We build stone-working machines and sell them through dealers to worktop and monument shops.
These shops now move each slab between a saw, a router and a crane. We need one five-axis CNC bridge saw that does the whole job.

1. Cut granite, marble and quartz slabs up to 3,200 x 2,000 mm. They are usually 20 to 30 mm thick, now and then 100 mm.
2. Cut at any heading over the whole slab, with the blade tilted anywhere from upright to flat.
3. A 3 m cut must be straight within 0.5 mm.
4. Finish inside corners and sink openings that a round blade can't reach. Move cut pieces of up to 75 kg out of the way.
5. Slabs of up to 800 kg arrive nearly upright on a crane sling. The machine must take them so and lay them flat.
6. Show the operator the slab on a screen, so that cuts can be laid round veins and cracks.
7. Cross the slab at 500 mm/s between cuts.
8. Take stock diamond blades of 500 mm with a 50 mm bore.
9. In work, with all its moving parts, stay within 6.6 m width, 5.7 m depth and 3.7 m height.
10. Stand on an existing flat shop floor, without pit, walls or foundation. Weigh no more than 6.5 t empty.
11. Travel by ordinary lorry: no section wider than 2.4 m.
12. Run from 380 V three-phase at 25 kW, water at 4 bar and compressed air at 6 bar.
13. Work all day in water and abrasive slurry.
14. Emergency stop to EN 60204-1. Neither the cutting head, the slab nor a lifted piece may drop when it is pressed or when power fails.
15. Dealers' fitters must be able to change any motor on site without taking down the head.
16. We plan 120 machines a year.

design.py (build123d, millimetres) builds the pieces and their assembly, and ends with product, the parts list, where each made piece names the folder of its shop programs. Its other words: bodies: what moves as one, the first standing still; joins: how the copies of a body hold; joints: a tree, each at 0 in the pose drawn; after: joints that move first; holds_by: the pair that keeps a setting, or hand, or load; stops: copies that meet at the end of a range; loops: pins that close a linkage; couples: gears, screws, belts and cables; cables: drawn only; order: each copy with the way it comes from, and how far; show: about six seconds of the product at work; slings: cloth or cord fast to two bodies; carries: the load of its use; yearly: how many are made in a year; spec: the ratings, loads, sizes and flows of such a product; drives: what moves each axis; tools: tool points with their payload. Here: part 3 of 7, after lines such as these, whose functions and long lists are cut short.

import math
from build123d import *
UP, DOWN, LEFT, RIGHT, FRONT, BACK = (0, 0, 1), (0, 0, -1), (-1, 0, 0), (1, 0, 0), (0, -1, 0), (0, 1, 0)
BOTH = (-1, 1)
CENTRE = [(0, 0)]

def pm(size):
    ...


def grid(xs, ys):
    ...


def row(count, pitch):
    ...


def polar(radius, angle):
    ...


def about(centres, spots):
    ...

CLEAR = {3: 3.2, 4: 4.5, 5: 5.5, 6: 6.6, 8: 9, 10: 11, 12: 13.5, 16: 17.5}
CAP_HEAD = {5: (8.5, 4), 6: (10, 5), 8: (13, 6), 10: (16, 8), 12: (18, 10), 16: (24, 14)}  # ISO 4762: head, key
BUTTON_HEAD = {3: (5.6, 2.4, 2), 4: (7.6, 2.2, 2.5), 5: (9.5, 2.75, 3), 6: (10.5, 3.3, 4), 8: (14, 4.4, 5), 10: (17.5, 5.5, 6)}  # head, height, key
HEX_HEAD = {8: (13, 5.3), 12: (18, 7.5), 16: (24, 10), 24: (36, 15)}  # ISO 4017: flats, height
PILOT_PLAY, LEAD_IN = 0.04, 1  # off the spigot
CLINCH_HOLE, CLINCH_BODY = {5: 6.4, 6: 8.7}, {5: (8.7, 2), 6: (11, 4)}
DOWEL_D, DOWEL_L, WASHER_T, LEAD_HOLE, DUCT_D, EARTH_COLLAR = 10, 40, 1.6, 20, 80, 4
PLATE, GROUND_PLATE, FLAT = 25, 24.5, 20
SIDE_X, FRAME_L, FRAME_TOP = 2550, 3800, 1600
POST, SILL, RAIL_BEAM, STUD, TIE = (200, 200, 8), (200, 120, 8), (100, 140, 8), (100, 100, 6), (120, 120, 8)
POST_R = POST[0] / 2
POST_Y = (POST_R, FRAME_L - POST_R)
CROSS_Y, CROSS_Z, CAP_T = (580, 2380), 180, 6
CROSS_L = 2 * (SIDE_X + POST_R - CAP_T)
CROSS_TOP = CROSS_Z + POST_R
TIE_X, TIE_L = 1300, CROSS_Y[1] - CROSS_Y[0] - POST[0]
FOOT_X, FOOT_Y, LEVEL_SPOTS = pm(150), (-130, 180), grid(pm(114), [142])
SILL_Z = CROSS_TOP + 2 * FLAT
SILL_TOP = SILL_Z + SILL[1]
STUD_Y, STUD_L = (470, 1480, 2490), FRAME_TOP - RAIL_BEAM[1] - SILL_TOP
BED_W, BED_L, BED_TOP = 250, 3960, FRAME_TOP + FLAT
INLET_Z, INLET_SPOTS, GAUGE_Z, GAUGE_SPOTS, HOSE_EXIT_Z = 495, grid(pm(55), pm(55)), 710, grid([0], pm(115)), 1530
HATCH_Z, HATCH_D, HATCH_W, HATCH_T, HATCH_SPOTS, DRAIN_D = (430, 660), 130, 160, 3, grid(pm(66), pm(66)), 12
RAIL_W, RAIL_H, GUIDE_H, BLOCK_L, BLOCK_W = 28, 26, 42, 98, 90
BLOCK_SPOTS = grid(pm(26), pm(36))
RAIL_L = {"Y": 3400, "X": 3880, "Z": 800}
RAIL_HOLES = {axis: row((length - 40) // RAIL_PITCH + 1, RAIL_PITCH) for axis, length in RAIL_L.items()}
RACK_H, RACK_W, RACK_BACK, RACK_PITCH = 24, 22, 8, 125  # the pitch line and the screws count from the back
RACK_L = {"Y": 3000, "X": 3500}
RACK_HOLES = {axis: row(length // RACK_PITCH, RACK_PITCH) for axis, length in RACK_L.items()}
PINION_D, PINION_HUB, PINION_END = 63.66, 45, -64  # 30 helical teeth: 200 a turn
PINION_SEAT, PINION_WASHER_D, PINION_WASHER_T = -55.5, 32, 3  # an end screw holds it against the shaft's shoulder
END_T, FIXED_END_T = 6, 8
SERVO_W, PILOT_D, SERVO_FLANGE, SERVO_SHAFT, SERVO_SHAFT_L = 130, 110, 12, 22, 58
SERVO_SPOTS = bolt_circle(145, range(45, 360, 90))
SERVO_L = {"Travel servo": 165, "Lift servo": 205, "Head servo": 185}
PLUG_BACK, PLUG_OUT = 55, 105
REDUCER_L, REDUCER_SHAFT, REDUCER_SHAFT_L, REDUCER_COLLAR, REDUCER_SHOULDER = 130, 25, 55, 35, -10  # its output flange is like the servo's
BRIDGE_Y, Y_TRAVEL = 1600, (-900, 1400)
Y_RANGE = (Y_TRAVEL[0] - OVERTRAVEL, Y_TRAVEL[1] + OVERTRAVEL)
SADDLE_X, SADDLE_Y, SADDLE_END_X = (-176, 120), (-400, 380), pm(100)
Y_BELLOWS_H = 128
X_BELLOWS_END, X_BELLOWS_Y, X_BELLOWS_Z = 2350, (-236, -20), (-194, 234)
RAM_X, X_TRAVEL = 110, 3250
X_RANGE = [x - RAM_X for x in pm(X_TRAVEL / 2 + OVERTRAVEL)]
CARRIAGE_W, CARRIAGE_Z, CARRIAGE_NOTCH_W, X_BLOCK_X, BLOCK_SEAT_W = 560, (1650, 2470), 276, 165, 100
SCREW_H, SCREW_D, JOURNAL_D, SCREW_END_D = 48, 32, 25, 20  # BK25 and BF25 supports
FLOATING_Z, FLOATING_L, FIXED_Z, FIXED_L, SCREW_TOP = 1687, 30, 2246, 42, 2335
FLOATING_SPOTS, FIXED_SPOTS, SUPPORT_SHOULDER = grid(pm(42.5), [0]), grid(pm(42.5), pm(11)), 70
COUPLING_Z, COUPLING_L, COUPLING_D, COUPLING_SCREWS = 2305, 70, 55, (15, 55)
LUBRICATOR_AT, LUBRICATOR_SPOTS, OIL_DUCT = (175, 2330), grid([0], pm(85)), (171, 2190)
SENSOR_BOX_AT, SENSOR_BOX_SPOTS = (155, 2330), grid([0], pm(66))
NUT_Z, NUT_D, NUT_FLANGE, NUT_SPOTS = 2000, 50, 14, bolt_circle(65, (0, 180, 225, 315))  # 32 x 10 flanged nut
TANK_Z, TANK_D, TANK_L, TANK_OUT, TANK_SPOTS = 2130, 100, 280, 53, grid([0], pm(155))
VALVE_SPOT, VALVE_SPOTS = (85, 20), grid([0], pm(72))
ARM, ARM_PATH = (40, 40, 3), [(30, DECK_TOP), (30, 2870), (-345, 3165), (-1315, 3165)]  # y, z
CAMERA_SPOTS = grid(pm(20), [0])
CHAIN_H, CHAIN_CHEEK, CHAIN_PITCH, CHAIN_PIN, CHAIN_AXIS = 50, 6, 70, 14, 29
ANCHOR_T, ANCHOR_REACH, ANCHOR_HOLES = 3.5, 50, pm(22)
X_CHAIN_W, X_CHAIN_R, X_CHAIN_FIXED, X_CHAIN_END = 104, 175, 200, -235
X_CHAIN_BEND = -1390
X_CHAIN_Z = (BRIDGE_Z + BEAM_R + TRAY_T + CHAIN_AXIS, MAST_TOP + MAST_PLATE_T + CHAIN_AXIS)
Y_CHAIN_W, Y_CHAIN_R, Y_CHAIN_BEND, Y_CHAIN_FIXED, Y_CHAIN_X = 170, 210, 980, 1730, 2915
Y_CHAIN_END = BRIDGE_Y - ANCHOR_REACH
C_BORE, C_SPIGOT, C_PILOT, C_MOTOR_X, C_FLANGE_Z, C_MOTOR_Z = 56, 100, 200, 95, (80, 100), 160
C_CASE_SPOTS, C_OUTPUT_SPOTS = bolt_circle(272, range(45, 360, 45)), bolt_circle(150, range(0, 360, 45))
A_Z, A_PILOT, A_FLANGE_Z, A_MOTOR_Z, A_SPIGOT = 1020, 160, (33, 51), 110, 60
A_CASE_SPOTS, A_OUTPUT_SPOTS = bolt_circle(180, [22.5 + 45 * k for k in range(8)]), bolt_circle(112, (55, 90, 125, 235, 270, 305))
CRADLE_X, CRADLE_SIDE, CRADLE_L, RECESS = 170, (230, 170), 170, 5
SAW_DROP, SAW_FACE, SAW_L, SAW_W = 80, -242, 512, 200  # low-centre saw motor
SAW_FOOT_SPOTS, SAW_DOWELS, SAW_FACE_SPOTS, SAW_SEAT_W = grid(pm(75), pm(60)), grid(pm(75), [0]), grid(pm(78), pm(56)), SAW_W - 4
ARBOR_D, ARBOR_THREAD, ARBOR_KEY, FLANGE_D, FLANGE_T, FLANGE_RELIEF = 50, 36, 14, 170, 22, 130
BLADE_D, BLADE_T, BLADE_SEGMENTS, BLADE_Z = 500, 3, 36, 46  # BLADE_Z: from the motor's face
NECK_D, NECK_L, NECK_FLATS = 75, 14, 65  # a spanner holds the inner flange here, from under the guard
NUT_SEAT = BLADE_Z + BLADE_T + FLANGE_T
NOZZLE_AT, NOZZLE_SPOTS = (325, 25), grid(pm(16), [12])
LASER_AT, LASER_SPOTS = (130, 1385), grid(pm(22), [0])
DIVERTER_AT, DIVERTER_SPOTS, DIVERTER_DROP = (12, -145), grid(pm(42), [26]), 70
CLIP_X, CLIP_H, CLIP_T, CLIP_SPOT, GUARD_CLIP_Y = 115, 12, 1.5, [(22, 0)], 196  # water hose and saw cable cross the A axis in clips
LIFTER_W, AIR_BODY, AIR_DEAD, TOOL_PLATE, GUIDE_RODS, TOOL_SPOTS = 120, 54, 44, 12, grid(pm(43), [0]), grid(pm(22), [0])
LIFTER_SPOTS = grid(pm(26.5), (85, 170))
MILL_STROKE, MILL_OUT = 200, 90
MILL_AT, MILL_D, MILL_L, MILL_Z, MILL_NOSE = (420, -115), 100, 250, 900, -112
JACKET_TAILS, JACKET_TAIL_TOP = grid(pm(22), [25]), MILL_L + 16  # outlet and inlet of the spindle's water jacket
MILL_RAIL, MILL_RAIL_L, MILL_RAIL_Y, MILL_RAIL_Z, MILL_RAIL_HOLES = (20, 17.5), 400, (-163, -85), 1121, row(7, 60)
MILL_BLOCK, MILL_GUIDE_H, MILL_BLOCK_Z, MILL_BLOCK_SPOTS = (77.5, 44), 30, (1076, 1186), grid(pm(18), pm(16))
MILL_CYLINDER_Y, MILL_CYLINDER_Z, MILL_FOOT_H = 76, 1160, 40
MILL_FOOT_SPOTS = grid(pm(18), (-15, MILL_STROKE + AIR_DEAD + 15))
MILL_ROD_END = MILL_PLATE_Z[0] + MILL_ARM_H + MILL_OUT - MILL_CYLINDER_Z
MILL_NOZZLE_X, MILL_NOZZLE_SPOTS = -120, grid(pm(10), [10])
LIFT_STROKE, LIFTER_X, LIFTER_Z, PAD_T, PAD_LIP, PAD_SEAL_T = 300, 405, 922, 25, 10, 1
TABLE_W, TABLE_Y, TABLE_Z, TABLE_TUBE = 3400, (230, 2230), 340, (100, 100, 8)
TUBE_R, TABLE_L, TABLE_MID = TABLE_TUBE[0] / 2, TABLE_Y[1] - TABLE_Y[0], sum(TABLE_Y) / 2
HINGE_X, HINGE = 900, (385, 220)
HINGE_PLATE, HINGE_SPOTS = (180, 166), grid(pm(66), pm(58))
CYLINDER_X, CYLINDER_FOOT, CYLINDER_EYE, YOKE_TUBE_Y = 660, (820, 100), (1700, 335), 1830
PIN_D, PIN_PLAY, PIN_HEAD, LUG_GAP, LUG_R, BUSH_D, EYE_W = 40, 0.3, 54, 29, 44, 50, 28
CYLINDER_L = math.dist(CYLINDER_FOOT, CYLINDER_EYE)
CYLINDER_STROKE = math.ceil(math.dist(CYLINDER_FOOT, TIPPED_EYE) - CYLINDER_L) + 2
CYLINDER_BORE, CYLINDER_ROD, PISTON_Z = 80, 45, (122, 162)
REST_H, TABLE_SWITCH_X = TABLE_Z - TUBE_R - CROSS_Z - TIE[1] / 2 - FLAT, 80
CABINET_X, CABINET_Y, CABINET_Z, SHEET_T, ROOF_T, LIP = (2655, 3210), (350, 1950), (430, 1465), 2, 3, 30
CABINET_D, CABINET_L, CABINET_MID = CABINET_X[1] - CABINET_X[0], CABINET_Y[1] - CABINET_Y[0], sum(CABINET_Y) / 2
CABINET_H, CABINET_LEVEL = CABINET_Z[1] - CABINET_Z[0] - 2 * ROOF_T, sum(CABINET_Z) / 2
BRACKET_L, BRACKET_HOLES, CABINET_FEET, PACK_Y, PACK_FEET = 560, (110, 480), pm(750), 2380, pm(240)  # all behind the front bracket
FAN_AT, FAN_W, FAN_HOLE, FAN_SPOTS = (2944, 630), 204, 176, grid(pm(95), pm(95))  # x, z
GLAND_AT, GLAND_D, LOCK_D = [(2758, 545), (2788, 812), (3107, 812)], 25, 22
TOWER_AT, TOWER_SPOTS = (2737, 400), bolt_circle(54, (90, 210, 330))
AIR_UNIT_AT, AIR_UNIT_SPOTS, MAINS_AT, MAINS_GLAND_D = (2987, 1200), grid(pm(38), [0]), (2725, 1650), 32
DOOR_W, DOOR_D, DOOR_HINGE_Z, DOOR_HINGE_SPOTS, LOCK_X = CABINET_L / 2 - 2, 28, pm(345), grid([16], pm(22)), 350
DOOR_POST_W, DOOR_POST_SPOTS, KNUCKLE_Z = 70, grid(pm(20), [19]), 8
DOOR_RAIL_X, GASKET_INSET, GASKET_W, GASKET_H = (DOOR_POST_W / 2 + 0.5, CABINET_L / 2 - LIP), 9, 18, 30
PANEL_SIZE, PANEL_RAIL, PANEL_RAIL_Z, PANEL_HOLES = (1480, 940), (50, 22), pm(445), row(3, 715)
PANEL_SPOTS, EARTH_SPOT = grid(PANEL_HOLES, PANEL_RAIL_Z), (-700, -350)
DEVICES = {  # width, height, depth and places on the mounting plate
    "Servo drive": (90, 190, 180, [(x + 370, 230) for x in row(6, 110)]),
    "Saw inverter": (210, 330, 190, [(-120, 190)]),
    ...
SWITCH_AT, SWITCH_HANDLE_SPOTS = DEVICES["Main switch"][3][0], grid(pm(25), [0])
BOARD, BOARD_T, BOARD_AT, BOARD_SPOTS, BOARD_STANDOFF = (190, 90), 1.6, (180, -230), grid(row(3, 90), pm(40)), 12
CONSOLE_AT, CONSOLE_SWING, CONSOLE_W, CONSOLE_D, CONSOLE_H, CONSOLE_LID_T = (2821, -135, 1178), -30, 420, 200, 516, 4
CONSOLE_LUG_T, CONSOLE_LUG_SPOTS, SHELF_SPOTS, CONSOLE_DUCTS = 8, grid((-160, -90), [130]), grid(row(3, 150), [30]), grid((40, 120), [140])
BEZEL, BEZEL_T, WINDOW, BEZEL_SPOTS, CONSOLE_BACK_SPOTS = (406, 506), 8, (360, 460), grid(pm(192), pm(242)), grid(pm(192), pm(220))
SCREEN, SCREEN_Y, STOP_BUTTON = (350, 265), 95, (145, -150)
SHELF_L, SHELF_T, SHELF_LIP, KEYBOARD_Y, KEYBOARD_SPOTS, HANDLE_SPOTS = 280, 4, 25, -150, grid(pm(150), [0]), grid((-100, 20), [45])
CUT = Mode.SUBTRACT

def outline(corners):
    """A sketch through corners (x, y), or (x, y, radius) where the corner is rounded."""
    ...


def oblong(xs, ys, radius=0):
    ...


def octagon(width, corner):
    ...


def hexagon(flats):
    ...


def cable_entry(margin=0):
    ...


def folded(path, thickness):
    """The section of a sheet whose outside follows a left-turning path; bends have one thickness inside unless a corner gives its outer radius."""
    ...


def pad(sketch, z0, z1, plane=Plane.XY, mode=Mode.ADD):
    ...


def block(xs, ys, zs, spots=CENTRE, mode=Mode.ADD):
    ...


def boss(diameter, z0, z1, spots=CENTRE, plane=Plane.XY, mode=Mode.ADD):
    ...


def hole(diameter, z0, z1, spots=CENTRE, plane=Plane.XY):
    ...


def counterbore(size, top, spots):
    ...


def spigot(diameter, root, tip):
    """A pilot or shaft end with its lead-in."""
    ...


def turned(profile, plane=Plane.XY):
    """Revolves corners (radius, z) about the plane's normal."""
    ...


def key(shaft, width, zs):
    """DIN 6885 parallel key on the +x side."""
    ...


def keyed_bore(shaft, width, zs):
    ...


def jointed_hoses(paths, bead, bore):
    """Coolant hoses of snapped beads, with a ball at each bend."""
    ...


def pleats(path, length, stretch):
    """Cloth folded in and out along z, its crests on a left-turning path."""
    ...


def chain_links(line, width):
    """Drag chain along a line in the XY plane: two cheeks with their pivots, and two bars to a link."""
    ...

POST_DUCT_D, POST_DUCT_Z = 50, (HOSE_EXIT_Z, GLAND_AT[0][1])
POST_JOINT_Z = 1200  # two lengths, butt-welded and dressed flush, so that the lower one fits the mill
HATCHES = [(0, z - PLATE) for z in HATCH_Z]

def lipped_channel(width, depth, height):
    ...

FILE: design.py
def make_door_rail():
    """The gasket's seat along roof and floor; sealer closes its seam with the door post."""
    with BuildPart() as part:
        block(DOOR_RAIL_X, pm(LIP / 2), (0, SHEET_T))
    return part.part


def make_door_post():
    """The locks' cams catch behind it."""
    half = CABINET_H / 2
    with BuildPart() as part:
        pad(folded([(-half, LIP), (-half, 0), (half, 0), (half, LIP)], ROOF_T), *pm(DOOR_POST_W / 2), Plane.XZ)
        hole(CLINCH_HOLE[5], *pm(half), DOOR_POST_SPOTS, Plane.YZ)
    return part.part


def make_plate_rail():
    """A channel that stands on its legs against the cabinet's back wall."""
    half, height = PANEL_RAIL[0] / 2, PANEL_RAIL[1]
    with BuildPart() as part:
        pad(folded([(-half, height), (-half, 0), (half, 0), (half, height)], ROOF_T), *pm(PANEL_SIZE[0] / 2), Plane.YZ)
        hole(CLINCH_HOLE[6], 0, ROOF_T, grid(PANEL_HOLES, [0]))
    return part.part


def device_spots(name):
    return grid([0], pm(DEVICES[name][1] / 2 + 10))


def make_mounting_plate():
    with BuildPart() as part:
        pad(oblong(pm(PANEL_SIZE[0] / 2), pm(PANEL_SIZE[1] / 2), 6), 0, ROOF_T)
        hole(CLEAR[6], 0, ROOF_T, PANEL_SPOTS)
        hole(CLEAR[6], 0, ROOF_T, [EARTH_SPOT])
        hole(CLINCH_HOLE[5], 0, ROOF_T, [spot for name, size in DEVICES.items() for spot in about(size[3], device_spots(name))])
        hole(4.2, 0, ROOF_T, about([BOARD_AT], BOARD_SPOTS))  # self-clinching standoffs
    return part.part


def make_relay_board():
    with BuildPart() as part:
        block(pm(BOARD[0] / 2), pm(BOARD[1] / 2), (0, BOARD_T))
        hole(CLEAR[3], 0, BOARD_T, BOARD_SPOTS)
    return part.part


def make_console_shell():
    """x runs to the right, y down and z to the back."""
    with BuildPart() as part:
        lipped_channel(CONSOLE_W, CONSOLE_D, CONSOLE_H)
        pad(oblong(pm(WINDOW[0] / 2), pm(WINDOW[1] / 2), 4), 0, SHEET_T, mode=CUT)
        hole(CLINCH_HOLE[5], 0, SHEET_T, BEZEL_SPOTS)
        hole(CLINCH_HOLE[5], CONSOLE_D - SHEET_T, CONSOLE_D, CONSOLE_BACK_SPOTS)
        hole(CLEAR[6], 0, CONSOLE_W, [(-y, z) for y, z in HANDLE_SPOTS], Plane.YZ)
    return part.part


def make_console_top():
    with BuildPart() as part:
        pad(oblong(pm(CONSOLE_W / 2), (0, CONSOLE_D), 4), 0, CONSOLE_LID_T)
        hole(CLEAR[8], 0, CONSOLE_LID_T, CONSOLE_LUG_SPOTS)
    return part.part


def make_console_bottom():
    with BuildPart() as part:
        pad(oblong(pm(CONSOLE_W / 2), (0, CONSOLE_D), 4), 0, CONSOLE_LID_T)
        hole(CLEAR[8], 0, CONSOLE_LID_T, CONSOLE_LUG_SPOTS)
        hole(CLINCH_HOLE[6], 0, CONSOLE_LID_T, SHELF_SPOTS)
        hole(GLAND_D + 0.5, 0, CONSOLE_LID_T, CONSOLE_DUCTS)
    return part.part


def make_console_back():
    with BuildPart() as part:
        pad(oblong(pm(CONSOLE_W / 2 - 5), pm(CONSOLE_H / 2), 4), 0, SHEET_T)
        hole(CLEAR[5], 0, SHEET_T, CONSOLE_BACK_SPOTS)
    return part.part


CONSOLE = Pos(*CONSOLE_AT) * Rot(0, 0, CONSOLE_SWING)
CONSOLE_LUG_HOLES = [tuple((CONSOLE * Pos(x, y)).position - Vector(SIDE_X + POST_R, POST_R))[:2] for x, y in CONSOLE_LUG_SPOTS]


def make_console_lug():
    """The origin lies on the middle of the post's outer face."""
    with BuildPart() as part:
        pad(outline([(0, -68), (185, -112, 20), (185, -45, 20), (0, 68)]), 0, CONSOLE_LUG_T)
        hole(CLEAR[8], 0, CONSOLE_LUG_T, CONSOLE_LUG_HOLES)
    return part.part


def make_keyboard_shelf():
    half = CONSOLE_W / 2
    with BuildPart() as part:
        pad(folded([(-half, SHELF_LIP), (-half, 0), (half, 0), (half, SHELF_LIP)], SHELF_T), 12, SHELF_L, Plane.XZ)
        pad(oblong(pm(half - 30), (-30, 68), 6), 0, SHELF_T)
        hole(CLEAR[6], 0, SHELF_T, SHELF_SPOTS)
        hole(CLEAR[5], 0, SHELF_T, about([(0, KEYBOARD_Y)], KEYBOARD_SPOTS))
    return part.part


# ---- Standard parts
def make_screw(name):
    """By its standard name; the origin lies under the head and the shank points to -z."""
    standard, size = name.split(" M")
    d, length = map(int, size.split("x"))
    with BuildPart() as part:
        boss(d, -length, 0)
        if standard == "ISO4762":
            boss(CAP_HEAD[d][0], 0, d)
            pad(hexagon(CAP_HEAD[d][1]), d / 2, d, mode=CUT)
        elif standard == "ISO4017":
            pad(hexagon(HEX_HEAD[d][0]), 0, HEX_HEAD[d][1])
        elif standard == "ISO4026":
            pad(hexagon(d / 2), -d / 2, 0, mode=CUT)
        else:
            head, height, socket = BUTTON_HEAD[d]
            turned([(0, 0), (head / 2, 0), (head / 2, height / 4), (d * 0.45, height), (0, height)])
            pad(hexagon(socket), height / 3, height, mode=CUT)
    return part.part


def make_nut(d, flats, height):
    with BuildPart() as part:
        pad(hexagon(flats), 0, height)
        hole(d, 0, height)
    return part.part


def make_ring(bore, outside, height):
    with BuildPart() as part:
        boss(outside, 0, height)
        hole(bore, 0, height)
    return part.part


def make_clinch_nut(d):
    body, height = CLINCH_BODY[d]
    with BuildPart() as part:
        boss(body, 0, height)
        boss(CLINCH_HOLE[d], -0.9, 0)
        hole(d, -0.9, height)
    return part.part


def make_bonding_stud():
    with BuildPart() as part:
        boss(20, 0, EARTH_COLLAR)
        boss(6, 0, EARTH_COLLAR + 8)
    return part.part


def make_grease_nipple():
    with BuildPart() as part:
        turned([(0, -6), (3, -6), (3, 3), (2.2, 5), (3.25, 7), (2, 10), (0, 10)])
        pad(hexagon(7), 0, 3)
    return part.part


def make_dowel():
    with BuildPart() as part:
        boss(DOWEL_D, 0, DOWEL_L)
    return part.part


def make_buffer(d, height, stud):
    with BuildPart() as part:
        turned([(0, -16), (stud / 2, -16), (stud / 2, 0), (d / 2, 0), (d / 2, height, 3), (0, height)])
    return part.part


def make_limit_switch(nose):
    with BuildPart() as part:
        boss(12, -34, nose)
        pad(hexagon(17), 0, 4)
    return part.part


def make_clip(d):
    """Rubber-lined P-clip round a line that runs along y."""
    with BuildPart() as part:
        boss(2 * CLIP_H - 0.5, *pm(6), [(0, CLIP_H)], Plane.XZ)
        block((0, CLIP_SPOT[0][0] + 7), pm(6), (0, CLIP_T))
        hole(d, *pm(6), [(0, CLIP_H)], Plane.XZ)
        hole(CLEAR[5], 0, CLIP_T, CLIP_SPOT)
    return part.part


# ---- Guides and drives
def rail_section(play, width=RAIL_W, height=RAIL_H):
    half, top, waist = width / 2 + play, height + play, height / 2
    side = [(half, -play), (half, waist - 5), (half - 4, waist - 2), (half - 4, waist + 2), (half, waist + 5), (half, top - 2), (half - 2, top)]
    return outline(side + [(-y, z) for y, z in side[::-1]])


def make_rail(axis):
    with BuildPart() as part:
        pad(rail_section(0), *pm(RAIL_L[axis] / 2), Plane.YZ)
        counterbore(8, RAIL_H, grid(RAIL_HOLES[axis], [0]))
    return part.part


def make_runner_block():
    with BuildPart() as part:
        block(pm(BLOCK_L / 2), pm(29), (6, GUIDE_H - 2))
        block(pm(35), pm(BLOCK_W / 2), (GUIDE_H - 16, GUIDE_H))
        pad(rail_section(0.03), *pm(BLOCK_L), Plane.YZ, CUT)
        hole(10, 0, GUIDE_H, BLOCK_SPOTS)
    return part.part


def make_mill_rail():
    with BuildPart() as part:
        pad(rail_section(0, *MILL_RAIL), *pm(MILL_RAIL_L / 2), Plane.YZ)
        counterbore(5, MILL_RAIL[1], grid(MILL_RAIL_HOLES, [0]))
    return part.part


def make_mill_block():
    with BuildPart() as part:
        block(pm(MILL_BLOCK[0] / 2), pm(MILL_BLOCK[1] / 2), (4.6, MILL_GUIDE_H))
        pad(rail_section(0.03, *MILL_RAIL), *pm(MILL_BLOCK[0]), Plane.YZ, CUT)
        hole(5, MILL_GUIDE_H - 8, MILL_GUIDE_H, MILL_BLOCK_SPOTS)
    return part.part


def make_rack(axis):
    with BuildPart() as part:
        block(pm(RACK_L[axis] / 2), (-RACK_BACK, RACK_W - RACK_BACK), (0, RACK_H))
        counterbore(6, RACK_H, grid(RACK_HOLES[axis], [0]))
    return part.part


def make_pinion():
    with BuildPart() as part:
        boss(PINION_D, PINION_END, PINION_END + RACK_H)
        boss(PINION_HUB, PINION_END, REDUCER_SHOULDER)
        keyed_bore(REDUCER_SHAFT, 8, (PINION_END, 0))
        hole(PINION_WASHER_D + 2, PINION_END, PINION_SEAT)
    return part.part


def make_servo(name):
    length = SERVO_L[name]
    with BuildPart() as part:
        pad(octagon(SERVO_W, 8), 0, SERVO_FLANGE)
        pad(octagon(SERVO_W, 38), SERVO_FLANGE, length - 30)
        turned([(0, length - 30), (50, length - 30), (48, length, 6), (0, length)])  # encoder
        spigot(PILOT_D - PILOT_PLAY, 0, -6)
        boss(26, 0, PLUG_OUT, [(0, length - PLUG_BACK)], Plane.YZ)  # keyed M23 plug for power, brake and encoder
        block((0, SERVO_W / 2 + 8), pm(18), [length - PLUG_BACK + z for z in pm(18)])
        hole(CLEAR[8], 0, SERVO_FLANGE, SERVO_SPOTS)
        hole(SERVO_SHAFT + 0.1, -6, length - 20)
        hole(71, 19, length - 69)
    return part.part


def make_servo_rotor(name):
    with BuildPart() as part:
        spigot(SERVO_SHAFT, SERVO_L[name] - 21, -SERVO_SHAFT_L)
        boss(70, 20, SERVO_L[name] - 70)
        key(SERVO_SHAFT, 6, (4 - SERVO_SHAFT_L, -14))
    return part.part


def motor_seat(top, centre=CENTRE):
    """The pilot, tapped holes and hub room of a reducer's motor flange."""
    hole(PILOT_D, top - 7, top, centre)
    hole(8, top - 20, top, about(centre, SERVO_SPOTS))
    hole(45.1, top - 100, top, centre)
    hole(62.1, top - 30.1, top - 17.9, centre)


def make_input_hub(length):
    """z = 0 is the motor's flange."""
    with BuildPart() as part:
        boss(45, 0.1 - length, -10)
        boss(62, -30, -18)  # input bearing
        keyed_bore(SERVO_SHAFT, 6, (-SERVO_SHAFT_L - 1, 0))
    return part.part


def make_planetary_case():
    with BuildPart() as part:
        spigot(PILOT_D - PILOT_PLAY, 0, -4)
        pad(octagon(SERVO_W, 8), 0, SERVO_FLANGE)
        boss(115, 0, REDUCER_L - 30)
        pad(octagon(SERVO_W, 8), REDUCER_L - 30, REDUCER_L)
        hole(CLEAR[8], 0, SERVO_FLANGE, SERVO_SPOTS)
        hole(REDUCER_COLLAR + 0.1, -4, 20)
        hole(80.1, 19.9, 60.1)
        motor_seat(REDUCER_L)
    return part.part


def make_planetary_output():
    with BuildPart() as part:
        spigot(REDUCER_SHAFT, 20, -REDUCER_SHAFT_L)
        boss(REDUCER_COLLAR, REDUCER_SHOULDER, 20)
        boss(80, 20, 60)  # planet carrier
        key(REDUCER_SHAFT, 8, (3 - REDUCER_SHAFT_L, REDUCER_SHOULDER - 2))
        hole(10, -REDUCER_SHAFT_L, 22 - REDUCER_SHAFT_L)  # DIN 332 centre thread
    return part.part


def make_ball_screw():
    """z = 0 is the middle of the floating support."""
    low, high = FIXED_Z - FIXED_L / 2 - FLOATING_Z, FIXED_Z + FIXED_L / 2 - FLOATING_Z
    with BuildPart() as part:
        boss(JOURNAL_D, -FLOATING_L / 2, COUPLING_Z - FLOATING_Z)
        boss(SCREW_D, FLOATING_L / 2 + 1, low - 0.05)
        pad(octagon(40, 6), high + 0.05, high + 18)  # lock nut
        boss(SCREW_END_D, high, SCREW_TOP - FLOATING_Z)
        key(SCREW_END_D, 6, (COUPLING_Z + 3 - FLOATING_Z, SCREW_TOP - 3 - FLOATING_Z))
    return part.part


def make_ball_nut():
    with BuildPart() as part:
        boss(80, -NUT_FLANGE, 0)
        block(pm(40), pm(31), (-NUT_FLANGE, 0), mode=Mode.INTERSECT)
        boss(NUT_D, 0, 76)
        hole(SCREW_D + 0.1, -NUT_FLANGE, 76)
        hole(CLEAR[8], -NUT_FLANGE, 0, NUT_SPOTS)
    return part.part


def make_screw_support(length, spots):
    with BuildPart() as part:
        block(pm(53), pm(length / 2), (0, SUPPORT_SHOULDER))
        block(pm(32), pm(length / 2), (0, 80))
        hole(JOURNAL_D + 0.05, *pm(length), [(0, SCREW_H)], Plane.XZ)
        counterbore(10, SUPPORT_SHOULDER, spots)
    return part.part


def make_coupling():
    with BuildPart() as part:
        half, r = COUPLING_L / 2, COUPLING_D / 2
        turned([(0, 0), (r, 0), (r, half - 6), (r - 3, half - 6), (r - 3, half + 6), (r, half + 6), (r, COUPLING_L), (0, COUPLING_L)])
        keyed_bore(SCREW_END_D, 6, (0, half))
        keyed_bore(REDUCER_SHAFT, 8, (half, COUPLING_L))
        hole(6, 0, r, grid([0], COUPLING_SCREWS), Plane.XZ)
    return part.part


def make_c_reducer():
    """z = 0 is the output's face."""
    motor = [(C_MOTOR_X, 0)]
    with BuildPart() as part:
        boss(250, 10, C_FLANGE_Z[0])
        boss(300, *C_FLANGE_Z)
        spigot(C_PILOT - PILOT_PLAY, C_FLANGE_Z[1], C_FLANGE_Z[1] + 10)
        pad(Pos(C_MOTOR_X, 0) * octagon(SERVO_W, 8), C_FLANGE_Z[1], C_MOTOR_Z)
        hole(CLEAR[10], *C_FLANGE_Z, C_CASE_SPOTS)
        hole(190.1, 10, 60.1)
        hole(220.1, 29.9, 45.1)  # main bearing
        hole(C_BORE, 0, C_MOTOR_Z)
        motor_seat(C_MOTOR_Z, motor)
    return part.part


def make_c_output():
    with BuildPart() as part:
        boss(190, 0, 60)
        boss(220, 30, 45)
        spigot(C_SPIGOT - PILOT_PLAY, 0, -6)
        hole(C_BORE, -6, 60)
        hole(12, 0, 24, C_OUTPUT_SPOTS)
    return part.part


def make_a_reducer():
    """z = 0 is the output's face."""
    with BuildPart() as part:
        boss(A_PILOT - PILOT_PLAY, 8, A_MOTOR_Z - 30)
        boss(198, *A_FLANGE_Z)
        pad(octagon(SERVO_W, 8), A_MOTOR_Z - 30, A_MOTOR_Z)
        hole(CLEAR[8], *A_FLANGE_Z, A_CASE_SPOTS)
        hole(136.1, 8, 45.1)
        hole(148.1, 27.9, 40.1)  # main bearing
        motor_seat(A_MOTOR_Z)
    return part.part


def make_a_output():
    with BuildPart() as part:
        boss(136, 0, 45)
        boss(148, 28, 40)
        spigot(A_SPIGOT - PILOT_PLAY, 0, 1 - RECESS)
        hole(10, 0, 20, A_OUTPUT_SPOTS)
    return part.part


# ---- Saw, milling spindle and lifters
SAW_FEET = [(x, SAW_FACE - y) for x, y in SAW_FOOT_SPOTS]
SAW_BOX_Z = (-480, -380)


def make_saw_motor():
    """z runs along the arbor from the front face; the feet look up."""
    with BuildPart() as part:
        pad(oblong(pm(SAW_W / 2), pm(SAW_DROP), 10), 70 - SAW_L, 0)
        block(pm(12), pm(4), (110 - SAW_L, -35), grid(pm(SAW_W / 2), row(7, 16)), CUT)  # fins
        block(pm(4), pm(8), (110 - SAW_L, -35), grid(row(9, 16), [-SAW_DROP]), CUT)
        turned([(0, -SAW_L), (78, -SAW_L, 20), (78, 70 - SAW_L), (0, 70 - SAW_L)])  # fan cowl
        block(pm(50), (SAW_DROP, SAW_DROP + 55), SAW_BOX_Z)  # terminal box
        boss(110, 0, 8)  # labyrinth seal
        hole(60.1, 80 - SAW_L, 8)
        hole(101, 129 - SAW_L, -59)
        hole(8, -18, 0, SAW_FACE_SPOTS)
        hole(12, -SAW_DROP, 24 - SAW_DROP, SAW_FEET, Plane.XZ)
        hole(DOWEL_D, -SAW_DROP, 22 - SAW_DROP, about([(0, SAW_FACE)], SAW_DOWELS), Plane.XZ)  # reamed once the blade runs true to A
    return part.part


def make_saw_arbor():
    with BuildPart() as part:
        boss(60, 81 - SAW_L, BLADE_Z - FLANGE_T - NECK_L)
        boss(100, 130 - SAW_L, -60)
        spigot(ARBOR_D - PILOT_PLAY, 0, NUT_SEAT - 4)
        boss(ARBOR_THREAD, 0, NUT_SEAT + 26)
        key(ARBOR_D, ARBOR_KEY, (BLADE_Z - FLANGE_T - NECK_L, BLADE_Z - 4))
        hole(21, NUT_SEAT + 4, NUT_SEAT + 26)  # G1/2 for core drills
    return part.part


def make_blade():
    with BuildPart() as part:
        boss(BLADE_D, -0.5, BLADE_T + 0.5)  # diamond segments
        hole(BLADE_D - 24, -1, BLADE_T + 1)
        boss(BLADE_D - 24, 0, BLADE_T)
        hole(ARBOR_D, 0, BLADE_T)
        with PolarLocations(BLADE_D / 2, BLADE_SEGMENTS):
            Box(56, 6, 4 * BLADE_T, mode=CUT)
    return part.part


NOZZLE_HOSES = [[(-10, -24, 14), (-128, -182, 2)], [(10, -24, 14), (0, -125, 8), (-100, -185, -28)]]  # as set by hand for slabs up to 30


def make_water_nozzles():
    """A manifold with two jointed hoses, aimed where the blade enters the cut."""
    with BuildPart() as part:
        pad(oblong(pm(25), pm(36), 4), 0, 28)
        boss(20, -56, -30, [(0, 14)], Plane.XZ)  # hose tail
        jointed_hoses(NOZZLE_HOSES, 22, 10)
        hole(14, -56, 20, [(0, 14)], Plane.XZ)
        block(pm(18), (-28, -16), (6, 22), mode=CUT)
        hole(CLEAR[5], 0, 28, NOZZLE_SPOTS)
    return part.part


MILL_HOSE, MILL_TAIL = [(-20, -8, 12), (-95, -195, 12), (-111, -252, -28)], (20, -34, 12)


def make_mill_nozzle():
    """A block with one jointed hose, aimed at the finger bit from behind."""
    x, end, z = MILL_TAIL
    with BuildPart() as part:
        pad(oblong(pm(32), pm(18), 3), 0, 2 * z)
        boss(10, 0, -end, [(x, z)], Plane.XZ)  # hose tail
        jointed_hoses([MILL_HOSE], 16, 6)
        hole(7, 4, -end, [(x, z)], Plane.XZ)
        block(pm(26), (-11, -1), (z - 6, z + 6), mode=CUT)
        hole(CLEAR[5], 0, 2 * z, MILL_NOZZLE_SPOTS)
    return part.part


def make_diverter_valve():
    """Sends the water to the blade or, with its coil on, to the finger bit. z runs down from its foot, y to the front."""
    with BuildPart() as part:
        pad(oblong(pm(52), pm(35), 5), 0, 5)
        pad(oblong(pm(30), pm(35), 5), 5, DIVERTER_DROP + 22)
        boss(36, -85, -30, [(-10, DIVERTER_DROP - 20)], Plane.YZ)  # coil
        hole(CLEAR[6], 0, 5, DIVERTER_SPOTS)
    return part.part


def make_line_laser():
    with BuildPart() as part:
        pad(oblong(pm(30), pm(14), 4), 0, 5)
        block(pm(9), pm(12), (5, 24))
        boss(26, *pm(38), [(0, 26)], Plane.XZ)
        hole(CLEAR[5], 0, 5, LASER_SPOTS)
    return part.part


def make_air_cylinder(stroke):
    """Guided cylinder of 40 bore; z = 0 is the body's lower end."""
    length = stroke + AIR_DEAD
    with BuildPart() as part:
        pad(oblong(pm(LIFTER_W / 2), pm(AIR_BODY / 2), 4), 0, length)
        hole(40.1, 12, length - 12)
        hole(16.1, 0, 12)
        hole(20.1, 0, length, GUIDE_RODS)
        hole(CLEAR[6], *pm(AIR_BODY), LIFTER_SPOTS, Plane.XZ)
    return part.part


def make_air_piston(stroke):
    with BuildPart() as part:
        pad(oblong(pm(LIFTER_W / 2 - 1), pm(22), 4), -TOOL_PLATE, 0)
        boss(16, 0, stroke + 12)
        boss(40, stroke + 12, stroke + AIR_DEAD - 12)
        boss(20, 0, stroke + AIR_DEAD, GUIDE_RODS)
        hole(8, -TOOL_PLATE, 0, TOOL_SPOTS)
    return part.part


def make_mill_cylinder():
    """Plain cylinder of 40 bore on two feet; z = 0 is the body's lower end."""
    length, half = MILL_STROKE + AIR_DEAD, AIR_BODY / 2
    with BuildPart() as part:
        pad(oblong(pm(half), pm(half), 4), 0, length)
        for end, way in ((0, -1), (length, 1)):
            block(pm(half - 4), (half, MILL_FOOT_H), sorted((end, end - 4 * way)))
            block(pm(half), (MILL_FOOT_H - 4, MILL_FOOT_H), sorted((end - 4 * way, end + 24 * way)))
        hole(40.1, 12, length - 12)
        hole(16.1, 0, 12)
        hole(CLEAR[6], -MILL_FOOT_H, 0, MILL_FOOT_SPOTS, Plane.XZ)
    return part.part


def make_mill_piston():
    with BuildPart() as part:
        boss(40, MILL_STROKE + 12, MILL_STROKE + AIR_DEAD - 12)
        boss(16, MILL_ROD_END, MILL_STROKE + 12)
        boss(24, MILL_ROD_END + 8, MILL_ROD_END + 38)  # floating joint: the rod takes no side load
        pad(hexagon(17), MILL_ROD_END, MILL_ROD_END + 8)
        boss(10, MILL_ROD_END - 18, MILL_ROD_END)
    return part.part


def make_vacuum_tank():
    radius, half = TANK_D / 2, TANK_L / 2
    with BuildPart() as part:
        pad(oblong(pm(20), pm(half + 25), 5), 0, 4)
        turned([(0, -half), (radius, -half, 25), (radius, half, 25), (0, half)], Plane.XZ.shift_origin((0, 0, TANK_OUT)))
        boss(44, TANK_OUT, TANK_OUT + radius + 40)  # vacuum alarm with its own battery
        hole(CLEAR[6], 0, 4, TANK_SPOTS)
    return part.part


def make_vacuum_pad():
    """z runs down from its back."""
    with BuildPart() as part:
        pad(oblong(pm(88), pm(75), 20), 0, PAD_T)
        pad(oblong(pm(78), pm(65), 12), PAD_T - PAD_LIP, PAD_T, mode=CUT)
        hole(CLEAR[8], 0, PAD_T, TOOL_SPOTS)
        hole(6, 0, PAD_T, [(0, -50)])  # vacuum port
    return part.part

def make_mill_motor():
    with BuildPart() as part:
        turned([(0, -75), (24, -75), (38, -40), (38, -15), (MILL_D / 2, 0), (MILL_D / 2, MILL_L, 6), (14, MILL_L), (14, 275), (0, 275)])
        boss(10, MILL_L, JACKET_TAIL_TOP, JACKET_TAILS)  # hose tails
        hole(25.1, -75, 220)
        hole(51, 29, 181)
    return part.part


def make_mill_rotor():
    with BuildPart() as part:
        turned([(0, MILL_NOSE), (13, MILL_NOSE), (17, MILL_NOSE + 6), (17, -86), (12.5, -86), (12.5, 219), (0, 219)])
        boss(50, 30, 180)
        hole(12, MILL_NOSE, MILL_NOSE + 18)
    return part.part


def make_finger_bit():
    with BuildPart() as part:
        turned([(0, -66), (4, -66), (5, -65), (5, -8), (6, -8), (6, 16), (0, 16)])
        pad(hexagon(17), -8, 0)
    return part.part


def make_valve_island():
    with BuildPart() as part:
        pad(oblong(pm(45), pm(82), 5), 0, 6)
        block(pm(42), pm(60), (6, 45))
        block(pm(36), pm(9), (45, 95), grid([0], row(5, 22)))
        hole(CLEAR[5], 0, 6, VALVE_SPOTS)
    return part.part


def make_camera():
    with BuildPart() as part:
        pad(oblong(pm(32), pm(32), 6), -110, 0)
        turned([(0, -160), (26, -160), (26, -140), (21, -135), (21, -110), (0, -110)])
        hole(5, -10, 0, CAMERA_SPOTS)
    return part.part


def make_lubricator():
    with BuildPart() as part:
        pad(oblong(pm(40), pm(97), 6), 0, 4)
        pad(oblong(pm(45), pm(70), 12), 4, 95)
        boss(28, -84, -70, [(22, 60)], Plane.XZ)  # filler
        hole(CLEAR[6], 0, 4, LUBRICATOR_SPOTS)
    return part.part


# ---- Hydraulics and water
def cylinder_eye(z, neck):
    boss(2 * LUG_R - 8, *pm(EYE_W / 2), [(0, z)], Plane.YZ)
    block(pm(EYE_W / 2), pm(26), sorted((z, z + neck)))
    hole(PIN_D, *pm(EYE_W), [(0, z)], Plane.YZ)


CYLINDER_PORTS = (150, PISTON_Z[1] + CYLINDER_STROKE + 10)


def make_cylinder_barrel():
    top = PISTON_Z[1] + CYLINDER_STROKE
    with BuildPart() as part:
        cylinder_eye(0, 102)
        boss(CYLINDER_BORE + 15, 102, top + 45)
        for port in CYLINDER_PORTS:
            block((0, 66), pm(16), (port - 20, port + 20))  # with a load-holding valve: the table goes over centre
        hole(CYLINDER_BORE + 0.1, PISTON_Z[0] - 2, top)
        hole(CYLINDER_ROD + 0.1, top, top + 45)
    return part.part


def make_cylinder_rod():
    with BuildPart() as part:
        boss(CYLINDER_BORE, *PISTON_Z)
        boss(CYLINDER_ROD, PISTON_Z[1], CYLINDER_L - 58)
        cylinder_eye(CYLINDER_L, -62)
    return part.part


PACK_SPOTS = grid(BRACKET_HOLES, PACK_FEET)


def make_hydraulic_pack():
    with BuildPart() as part:
        pad(oblong((80, 510), pm(265), 10), 0, 5)
        pad(oblong((100, 490), pm(205), 20), 5, 280)  # tank
        turned([(0, 280), (100, 280), (100, 295), (88, 295), (88, 580, 25), (0, 580)], Plane((340, 60, 0)))  # motor
        block((150, 250), (-170, -70), (280, 400))  # valve block and starter
        boss(50, 280, 315, [(420, -140)])  # filler
        hole(CLEAR[8], 0, 5, PACK_SPOTS)
    return part.part


def make_water_valve():
    with BuildPart() as part:
        pad(outline([(*polar(r, 90 * k + a), c) for k in range(4) for r, a, c in ((54, 0, 30), (96, 36, 9), (96, 54, 9))]), 0, 10)
        turned([(0, -40), (17, -40), (17, 10), (46, 10), (46, 40, 8), (17, 40), (17, 70), (0, 70)])
        hole(20, -40, 70)
        hole(CLEAR[8], 0, 10, INLET_SPOTS)
    return part.part


def make_flow_gauge():
    with BuildPart() as part:
        pad(oblong(pm(14), pm(128), 6), 0, 4)
        boss(20, *pm(100), [(0, 12)], Plane.XZ)
        hole(CLEAR[5], 0, 4, GAUGE_SPOTS)
    return part.part


# ---- Bellows and drag chains
Y_BELLOWS = {"Front": ((FRAME_L - BED_L) / 2 + FIXED_END_T, BRIDGE_Y + SADDLE_Y[0] - END_T),
    "Rear": (BRIDGE_Y + SADDLE_Y[1] + END_T, (FRAME_L + BED_L) / 2 - FIXED_END_T)}
X_BELLOWS = {"Left": (-X_BELLOWS_END, RAM_X - CARRIAGE_W / 2 - END_T), "Right": (RAM_X + CARRIAGE_W / 2 + END_T, X_BELLOWS_END)}
STRETCH = {"Front": Y_RANGE[1], "Rear": -Y_RANGE[0], "Left": X_RANGE[1], "Right": -X_RANGE[0]}


def make_y_bellows(which):
    half = BED_W / 2 - 1
    with BuildPart() as part:
        pleats([(half, 4), (half, Y_BELLOWS_H), (-half, Y_BELLOWS_H), (-half, 4)], Y_BELLOWS[which][1] - Y_BELLOWS[which][0], STRETCH[which])
    return part.part


def make_x_bellows(which):
    (front, back), (low, high) = X_BELLOWS_Y, X_BELLOWS_Z
    with BuildPart() as part:
        pleats([(back, high), (front, high), (front, low), (back, low)], X_BELLOWS[which][1] - X_BELLOWS[which][0], STRETCH[which])
    return part.part


def x_chain_line():
    """From the fixed pin in the tray, round the bend and up to the ram."""
    with BuildLine() as line:
        run = Line((0, 0), (X_CHAIN_BEND - X_CHAIN_FIXED, 0))
        bend = JernArc(run @ 1, run % 1, X_CHAIN_R, -150)
        TangentArc(bend @ 1, (X_CHAIN_END - X_CHAIN_FIXED, X_CHAIN_Z[1] - X_CHAIN_Z[0]), tangent=bend % 1)
    return line.wire()


def y_chain_line():
    """From the fixed pin on the cabinet, round the bend and back to the bridge."""
    with BuildLine() as line:
        run = Line((0, 0), (Y_CHAIN_BEND - Y_CHAIN_FIXED, 0))
        bend = JernArc(run @ 1, run % 1, Y_CHAIN_R, -180)
        Line(bend @ 1, (Y_CHAIN_END - Y_CHAIN_FIXED, 2 * Y_CHAIN_R))
    return line.wire()


def make_drag_chain(line, width):
    with BuildPart() as part:
        chain_links(line, width)
    return part.part


ANCHOR_SPOTS = grid([ANCHOR_REACH], ANCHOR_HOLES)


def make_chain_anchor(width):
    """The end bracket, whose two pins stand in the last link's eyes."""
    half = width / 2 + 0.2
    with BuildPart() as part:
        block((10, ANCHOR_REACH + 15), pm(half + 4), (-CHAIN_AXIS, ANCHOR_T - CHAIN_AXIS))
        for side in BOTH:
            pad(outline([(-16, -16, 8), (10, -CHAIN_AXIS), (ANCHOR_REACH + 15, -CHAIN_AXIS), (ANCHOR_REACH + 15, -15), (20, 16, 8), (-16, 16, 8)]),
                *sorted((side * half, side * (half + 4))), Plane.XZ)
            boss(CHAIN_PIN, side * (half - CHAIN_CHEEK), side * half, plane=Plane.XZ)
        hole(CLEAR[6], -CHAIN_AXIS, 0, ANCHOR_SPOTS)
    return part.part


# ---- Electrical units
HEAT_SINK = 80  # depth of the fins on drives and inverters


def make_device(name):
    width, height, depth, _ = DEVICES[name]
    with BuildPart() as part:
        block(pm(width / 2), pm(height / 2 + 18), (0, 3))
        pad(oblong(pm(width / 2), pm(height / 2), 3), 3, depth)
        if depth >= HEAT_SINK * 2:
            block(pm(3), pm(height / 2), (6, HEAT_SINK), grid(row(width // 8 - 1, 8), [0]), CUT)
        block(pm(width / 2 - 6), pm(12), (depth - 15, depth), grid([0], pm(height / 2)), CUT)  # terminal steps
        block(pm(2), pm(height / 6), (depth - 2, depth), grid(row(width // 16, 10), [0]), CUT)
        hole(CLEAR[5], 0, 3, device_spots(name))
        if name == "Main switch":
            block(pm(4), pm(4), (depth - 2, CABINET_D - PANEL_RAIL[1] + 13))  # shaft to the handle in the door
    return part.part


def make_switch_handle():
    with BuildPart() as part:
        pad(oblong(pm(33), pm(33), 6), 0, 5)
        boss(36, 5, 12)
        pad(oblong(pm(6), pm(30), 5), 5, 24)
        boss(LOCK_D, -20, 0)
        hole(16, -20, -6)  # the funnel that catches the shaft
        hole(CLEAR[5], 0, 5, SWITCH_HANDLE_SPOTS)
    return part.part


def make_filter(fan_depth):
    with BuildPart() as part:
        pad(oblong(pm(FAN_W / 2), pm(FAN_W / 2), 4), 0, 8)
        pad(oblong(pm(FAN_HOLE / 2 - 1), pm(FAN_HOLE / 2 - 1), 10), -20, 0)
        boss(160, -20 - fan_depth, -20)
        block(pm(82), pm(3.5), (1, 8), grid([0], row(13, 13)), CUT)  # louvres
        hole(CLEAR[5], 0, 8, FAN_SPOTS)
    return part.part


def make_gland(d):
    with BuildPart() as part:
        turned([(0, -12), (d / 2, -12), (d / 2, 0), (d / 2 + 2.5, 0), (d / 2 + 2.5, 28, 6), (0, 28)])
        pad(hexagon(d + 8), 0, 7)
        hole(d - 10, -12, 28)
    return part.part


def make_lead_grommet():
    seat, lip, wall = LEAD_HOLE / 2, LEAD_HOLE / 2 + 1.5, ARM[2]
    with BuildPart() as part:
        turned([(5, -2), (lip, -2), (lip, 0), (seat, 0), (seat, wall), (lip, wall), (lip, wall + 2), (5, wall + 2)])
    return part.part


def make_duct_bush(d):
    """Ribbed rubber, pushed into a duct."""
    with BuildPart() as part:
        boss(d + 8, 0, 3)
        boss(d + 0.8, -PLATE, 0)
        hole(d - 8, -PLATE, 3)
    return part.part


def make_entry_grommet(name):
    """A membrane that closes round each cable."""
    piercings = cables_through(name)
    with BuildPart() as part:
        pad(cable_entry(2), -3, 0)
        pad(cable_entry(), 0, ROOF_T)
        pad(cable_entry(2), ROOF_T, ROOF_T + 3)
        pad(cable_entry(-5), -3, 0.5, mode=CUT)
        pad(cable_entry(-5), ROOF_T - 0.5, ROOF_T + 3, mode=CUT)
        for d, plane in piercings:
            hole(d, *pm(d), plane=plane)
    return part.part


SENSOR_PORTS, SENSOR_PORT_Z = row(6, 20), 30


def make_sensor_box():
    with BuildPart() as part:
        pad(oblong(pm(16), pm(74), 5), 0, 5)
        pad(oblong(pm(16), pm(59), 3), 5, 18)
        boss(14, 18, SENSOR_PORT_Z, grid([0], SENSOR_PORTS))  # keyed M12 plugs
        hole(CLEAR[5], 0, 5, SENSOR_BOX_SPOTS)
    return part.part


def make_air_unit():
    with BuildPart() as part:
        pad(oblong(pm(48), pm(15), 4), 0, 5)
        pad(oblong(pm(26), pm(30), 4), 5, 80)
        boss(44, 30, 130, [(0, 45)], Plane.XZ)  # filter bowl
        boss(42, 80, 100)  # gauge
        boss(12, -50, -26, [(16, 45)], Plane.YZ)  # plug for the shop's air
        hole(CLEAR[5], 0, 5, AIR_UNIT_SPOTS)
    return part.part


def hinge_leaf(*knuckles):
    pad(oblong((8, 26), pm(40), 2), 0, 5)
    for span in knuckles:
        block((0, 11), span, (2, 5))
        boss(14, *span, [(0, KNUCKLE_Z)], Plane.XZ)
    hole(CLEAR[5], 0, 5, DOOR_HINGE_SPOTS)


def make_door_hinge():
    with BuildPart() as part:
        hinge_leaf((-36, -14), (14, 36))
        boss(6, *pm(14), [(0, KNUCKLE_Z)], Plane.XZ)
    return part.part


def make_door_hinge_leaf():
    with BuildPart() as part:
        hinge_leaf(pm(13.9))
        hole(6.1, *pm(14), [(0, KNUCKLE_Z)], Plane.XZ)
    return part.part


def make_door_gasket():
    with BuildPart() as part:
        for inside, mode in ((0, Mode.ADD), (GASKET_W, CUT)):
            edge = GASKET_INSET + inside
            pad(oblong(pm(DOOR_W / 2 - edge), pm(CABINET_H / 2 - edge), GASKET_W + 2 - inside), SHEET_T, SHEET_T + GASKET_H, mode=mode)
    return part.part


KEY_CUP_Z = -8


def make_door_lock():
    with BuildPart() as part:
        turned([(0, -20), (LOCK_D / 2, -20), (LOCK_D / 2, 0), (15, 0), (13, 6), (0, 6)])
        hole(12.1, -20, 6)
        hole(17, KEY_CUP_Z, 6)  # only the key reaches the spindle
    return part.part


CATCH_Z, CAM_T, CAM_W, CAM_RAMP = -DOOR_D - ROOF_T - 0.7, 8, 28, 5  # the gasket takes up the play


def make_door_lock_spindle():
    with BuildPart() as part:
        boss(12, CATCH_Z, KEY_CUP_Z + 3)
        boss(16, KEY_CUP_Z + 0.1, KEY_CUP_Z + 3)
        boss(5, KEY_CUP_Z, 5)  # for a double-bit key 5 to DIN 43668
        block(pm(1), pm(6), (KEY_CUP_Z + 3, 2))
        boss(16, CATCH_Z, -20.1)
        block(pm(4), pm(4), (CATCH_Z - CAM_T + 0.5, CATCH_Z))
        hole(5, CATCH_Z - CAM_T, CATCH_Z + 10)
    return part.part


def make_door_lock_cam():
    with BuildPart() as part:
        pad(oblong((-10, 38), pm(CAM_W / 2), 3), 0, CAM_T)
        for side in BOTH:  # the ramps ride up behind the post and draw the door in
            pad(outline([(side * 3, 0), (side * CAM_W / 2, 0), (side * CAM_W / 2, CAM_RAMP)]), -10, 38, Plane.YZ, CUT)
        block(pm(4.05), pm(4.05), (0, CAM_T), mode=CUT)
    return part.part


TOWER_D, TOWER_POLE, TOWER_BASE, LAMP_H = 56, 225, 315, 62


def make_signal_tower():
    with BuildPart() as part:
        turned([(0, 0), (36, 0), (36, 5), (11, 5), (11, TOWER_POLE), (TOWER_D / 2 - 4, TOWER_POLE + 15), (TOWER_D / 2, TOWER_BASE), (0, TOWER_BASE)])
        hole(CLEAR[5], 0, 5, TOWER_SPOTS)
    return part.part


def make_lamp():
    with BuildPart() as part:
        boss(TOWER_D, 0, LAMP_H)
        chamfer(part.edges().filter_by(GeomType.CIRCLE), 2)
    return part.part


def make_operator_panel():
    with BuildPart() as part:
        pad(oblong(pm(BEZEL[0] / 2), pm(BEZEL[1] / 2), 6), 0, BEZEL_T)
        pad(oblong(pm(WINDOW[0] / 2 - 2), pm(WINDOW[1] / 2 - 2), 6), -70, 0)
        block(pm(SCREEN[0] / 2), pm(SCREEN[1] / 2), (BEZEL_T - 4, BEZEL_T), [(0, SCREEN_Y)], CUT)
        boss(24, BEZEL_T, BEZEL_T + 10, grid([x + 60 for x in row(4, 40)], [-95]) + grid(row(8, 42), [-205]))  # buttons
        boss(34, BEZEL_T, BEZEL_T + 20, grid((10, 80), [-150]))  # overrides
        block(pm(13), pm(11), (BEZEL_T, BEZEL_T + 3), grid([x - 125 for x in row(4, 36)], (-85, -118, -151)))  # keys
        hole(CLEAR[5], 0, BEZEL_T, BEZEL_SPOTS)
        hole(LOCK_D, -70, BEZEL_T, [STOP_BUTTON])
    return part.part


def make_screen():
    with BuildPart() as part:
        block(pm(SCREEN[0] / 2), pm(SCREEN[1] / 2), (0, 3))
    return part.part


def make_stop_button():
    with BuildPart() as part:
        turned([(0, -72 - BEZEL_T), (9, -72 - BEZEL_T), (9, -20), (LOCK_D / 2, -20), (LOCK_D / 2, 0), (15, 0), (15, 16), (20, 16), (20, 30, 8),
            (0, 30)])
    return part.part


def make_keyboard():
    with BuildPart() as part:
        pad(oblong(pm(195), pm(75), 8), 0, 16)
        block(pm(10), pm(10), (16, 21), grid(row(15, 25), row(5, 25)))
        hole(5, 0, 10, KEYBOARD_SPOTS)
    return part.part


def make_console_handle():
    (a, _), (b, _) = HANDLE_SPOTS
    with BuildPart() as part:
        pad(folded([(b + 7, 0), (b + 7, 50, 34), (a - 7, 50, 34), (a - 7, 0)], 14), *pm(9), Plane.XZ)
        hole(6, 0, 12, grid((a, b), [0]))
    return part.part


# ---- Where every copy stands, and on which body
PLACES, BODY_OF, SCREWS = {}, {}, {}


def at(x=0, y=0, z=0, up=UP, along=None):
    """A piece's place: its origin, the way its z points and the way its x points."""
    return Plane((x, y, z), along or (BACK if up[0] else RIGHT), up).location


def copies(name):
    return [f"{name}-{k + 1}" for k in range(len(PLACES[name]))]


def fit(name, body, *places):
    for place in places:
        PLACES.setdefault(name, []).append(place)
        BODY_OF[copies(name)[-1]] = body


def fit_on(name, host, spots=CENTRE, z=0, plane=Plane.XY, flip=False):
    """Copies at spots of each copy of the host, z above one of its planes."""
    for copy, place in zip(copies(host), PLACES[host]):
        fit(name, BODY_OF[copy], *[place * plane.location * Pos(x, y, z) * Rot(180 * flip, 0, 0) for x, y in spots])


def screws(name, standard, *where, **how):
    SCREWS[name] = standard
    fit_on(name, *where, **how)


def dowels(name, host, spots):
    """Half in the host and half in the piece that it lies on."""
    fit_on(name, host, spots, -DOWEL_L / 2)


def drive(reducer, servo, body, axis, place, plug):
    """A planetary reducer with its servo, whose plug is turned by an angle."""
    motor = place * Pos(0, 0, REDUCER_L) * Rot(0, 0, plug)
    fit(reducer, body, place)
    fit(f"{reducer} output", f"{axis} shaft", place)
    fit(f"{reducer} input", f"{axis} rotor", motor)
    fit(servo, body, motor)
    fit(f"{servo} rotor", f"{axis} rotor", motor)


SIDE_NAME = {-1: "left", 1: "right"}
SIDES_X = pm(SIDE_X)
LUG_X = pm((LUG_GAP + FLAT) / 2)
LEGS = grid(SIDES_X + pm(HINGE_X), CROSS_Y)

# Base
fit("Foot plate", "base", *[at(x, y) for x, y in LEGS], *[at(x, y, 0, UP, way) for x in SIDES_X for y, way in zip(POST_Y, (RIGHT, LEFT))])
fit("Leg", "base", *[at(x, y, PLATE) for x, y in LEGS])
fit("Cross beam", "base", *[at(0, y, CROSS_Z, RIGHT) for y in CROSS_Y])
fit("Cross beam cap", "base", *[at(s * CROSS_L / 2, y, CROSS_Z, (s, 0, 0)) for s, y in grid(BOTH, CROSS_Y)])
fit("Tie beam", "base", *[at(x, sum(CROSS_Y) / 2, CROSS_Z, FRONT) for x in pm(TIE_X)])
fit("Joint pad", "base", *[at(s * SIDE_X, y, CROSS_TOP, UP, (s, 0, 0)) for s, y in grid(BOTH, CROSS_Y)])
fit("Hinge pad", "base", *[at(x, CROSS_Y[0] - POST_R, CROSS_Z, FRONT) for x in pm(HINGE_X)])
fit_on("Hinge plate", "Hinge pad", z=FLAT)
screws("Hinge bolt", "ISO4017 M16x35", "Hinge plate", HINGE_SPOTS, FLAT)
fit("Hinge lug", "base", *[at(x + step, *HINGE, RIGHT) for x, step in grid(pm(HINGE_X), LUG_X)])
fit("Cylinder lug", "base", *[at(x + step, *CYLINDER_FOOT, RIGHT) for x, step in grid(pm(CYLINDER_X), LUG_X)])
fit("Rest block", "base", *[at(x, TABLE_Y[1] - TUBE_R, CROSS_Z + TIE[1] / 2) for x in pm(TIE_X)])
screws("Rest screw", "ISO4017 M16x35", "Rest block", CENTRE, FLAT + REST_H - HEX_HEAD[16][1])  # the table lies on its head, and is levelled by it
fit_on("Rest nut", "Rest block", z=FLAT)
fit("Table switch", "base", PLACES["Rest block"][1] * Pos(TABLE_SWITCH_X, 0, FLAT))
screws("Levelling screw", "ISO4017 M24x70", "Foot plate", LEVEL_SPOTS, 70)
fit_on("Levelling nut", "Foot plate", LEVEL_SPOTS, PLATE)

# Side frames
fit("Post", "base", *[at(x, y, PLATE) for x, y in grid(SIDES_X, POST_Y) if (x, y) != (SIDE_X, POST_R)])
fit("Service post", "base", at(SIDE_X, POST_R, PLATE))
fit("Service post top", "base", at(SIDE_X, POST_R, POST_JOINT_Z))
fit("Post bush", "base", *[at(SIDE_X + POST_R, POST_R, z, RIGHT) for z in POST_DUCT_Z])
fit_on("Post hatch", "Service post", HATCHES, POST_R, Plane.YZ)
screws("Hatch screw", "ISO7380 M5x10", "Post hatch", HATCH_SPOTS, HATCH_T)
fit("Sill", "base", *[at(x, FRAME_L / 2, SILL_Z + SILL[1] / 2, FRONT) for x in SIDES_X])
fit("Wall stud", "base", *[at(x, y, SILL_TOP) for x, y in grid(SIDES_X, STUD_Y)])
fit("Rail beam", "base", *[at(x, FRAME_L / 2, FRAME_TOP - RAIL_BEAM[1] / 2, FRONT) for x in SIDES_X])
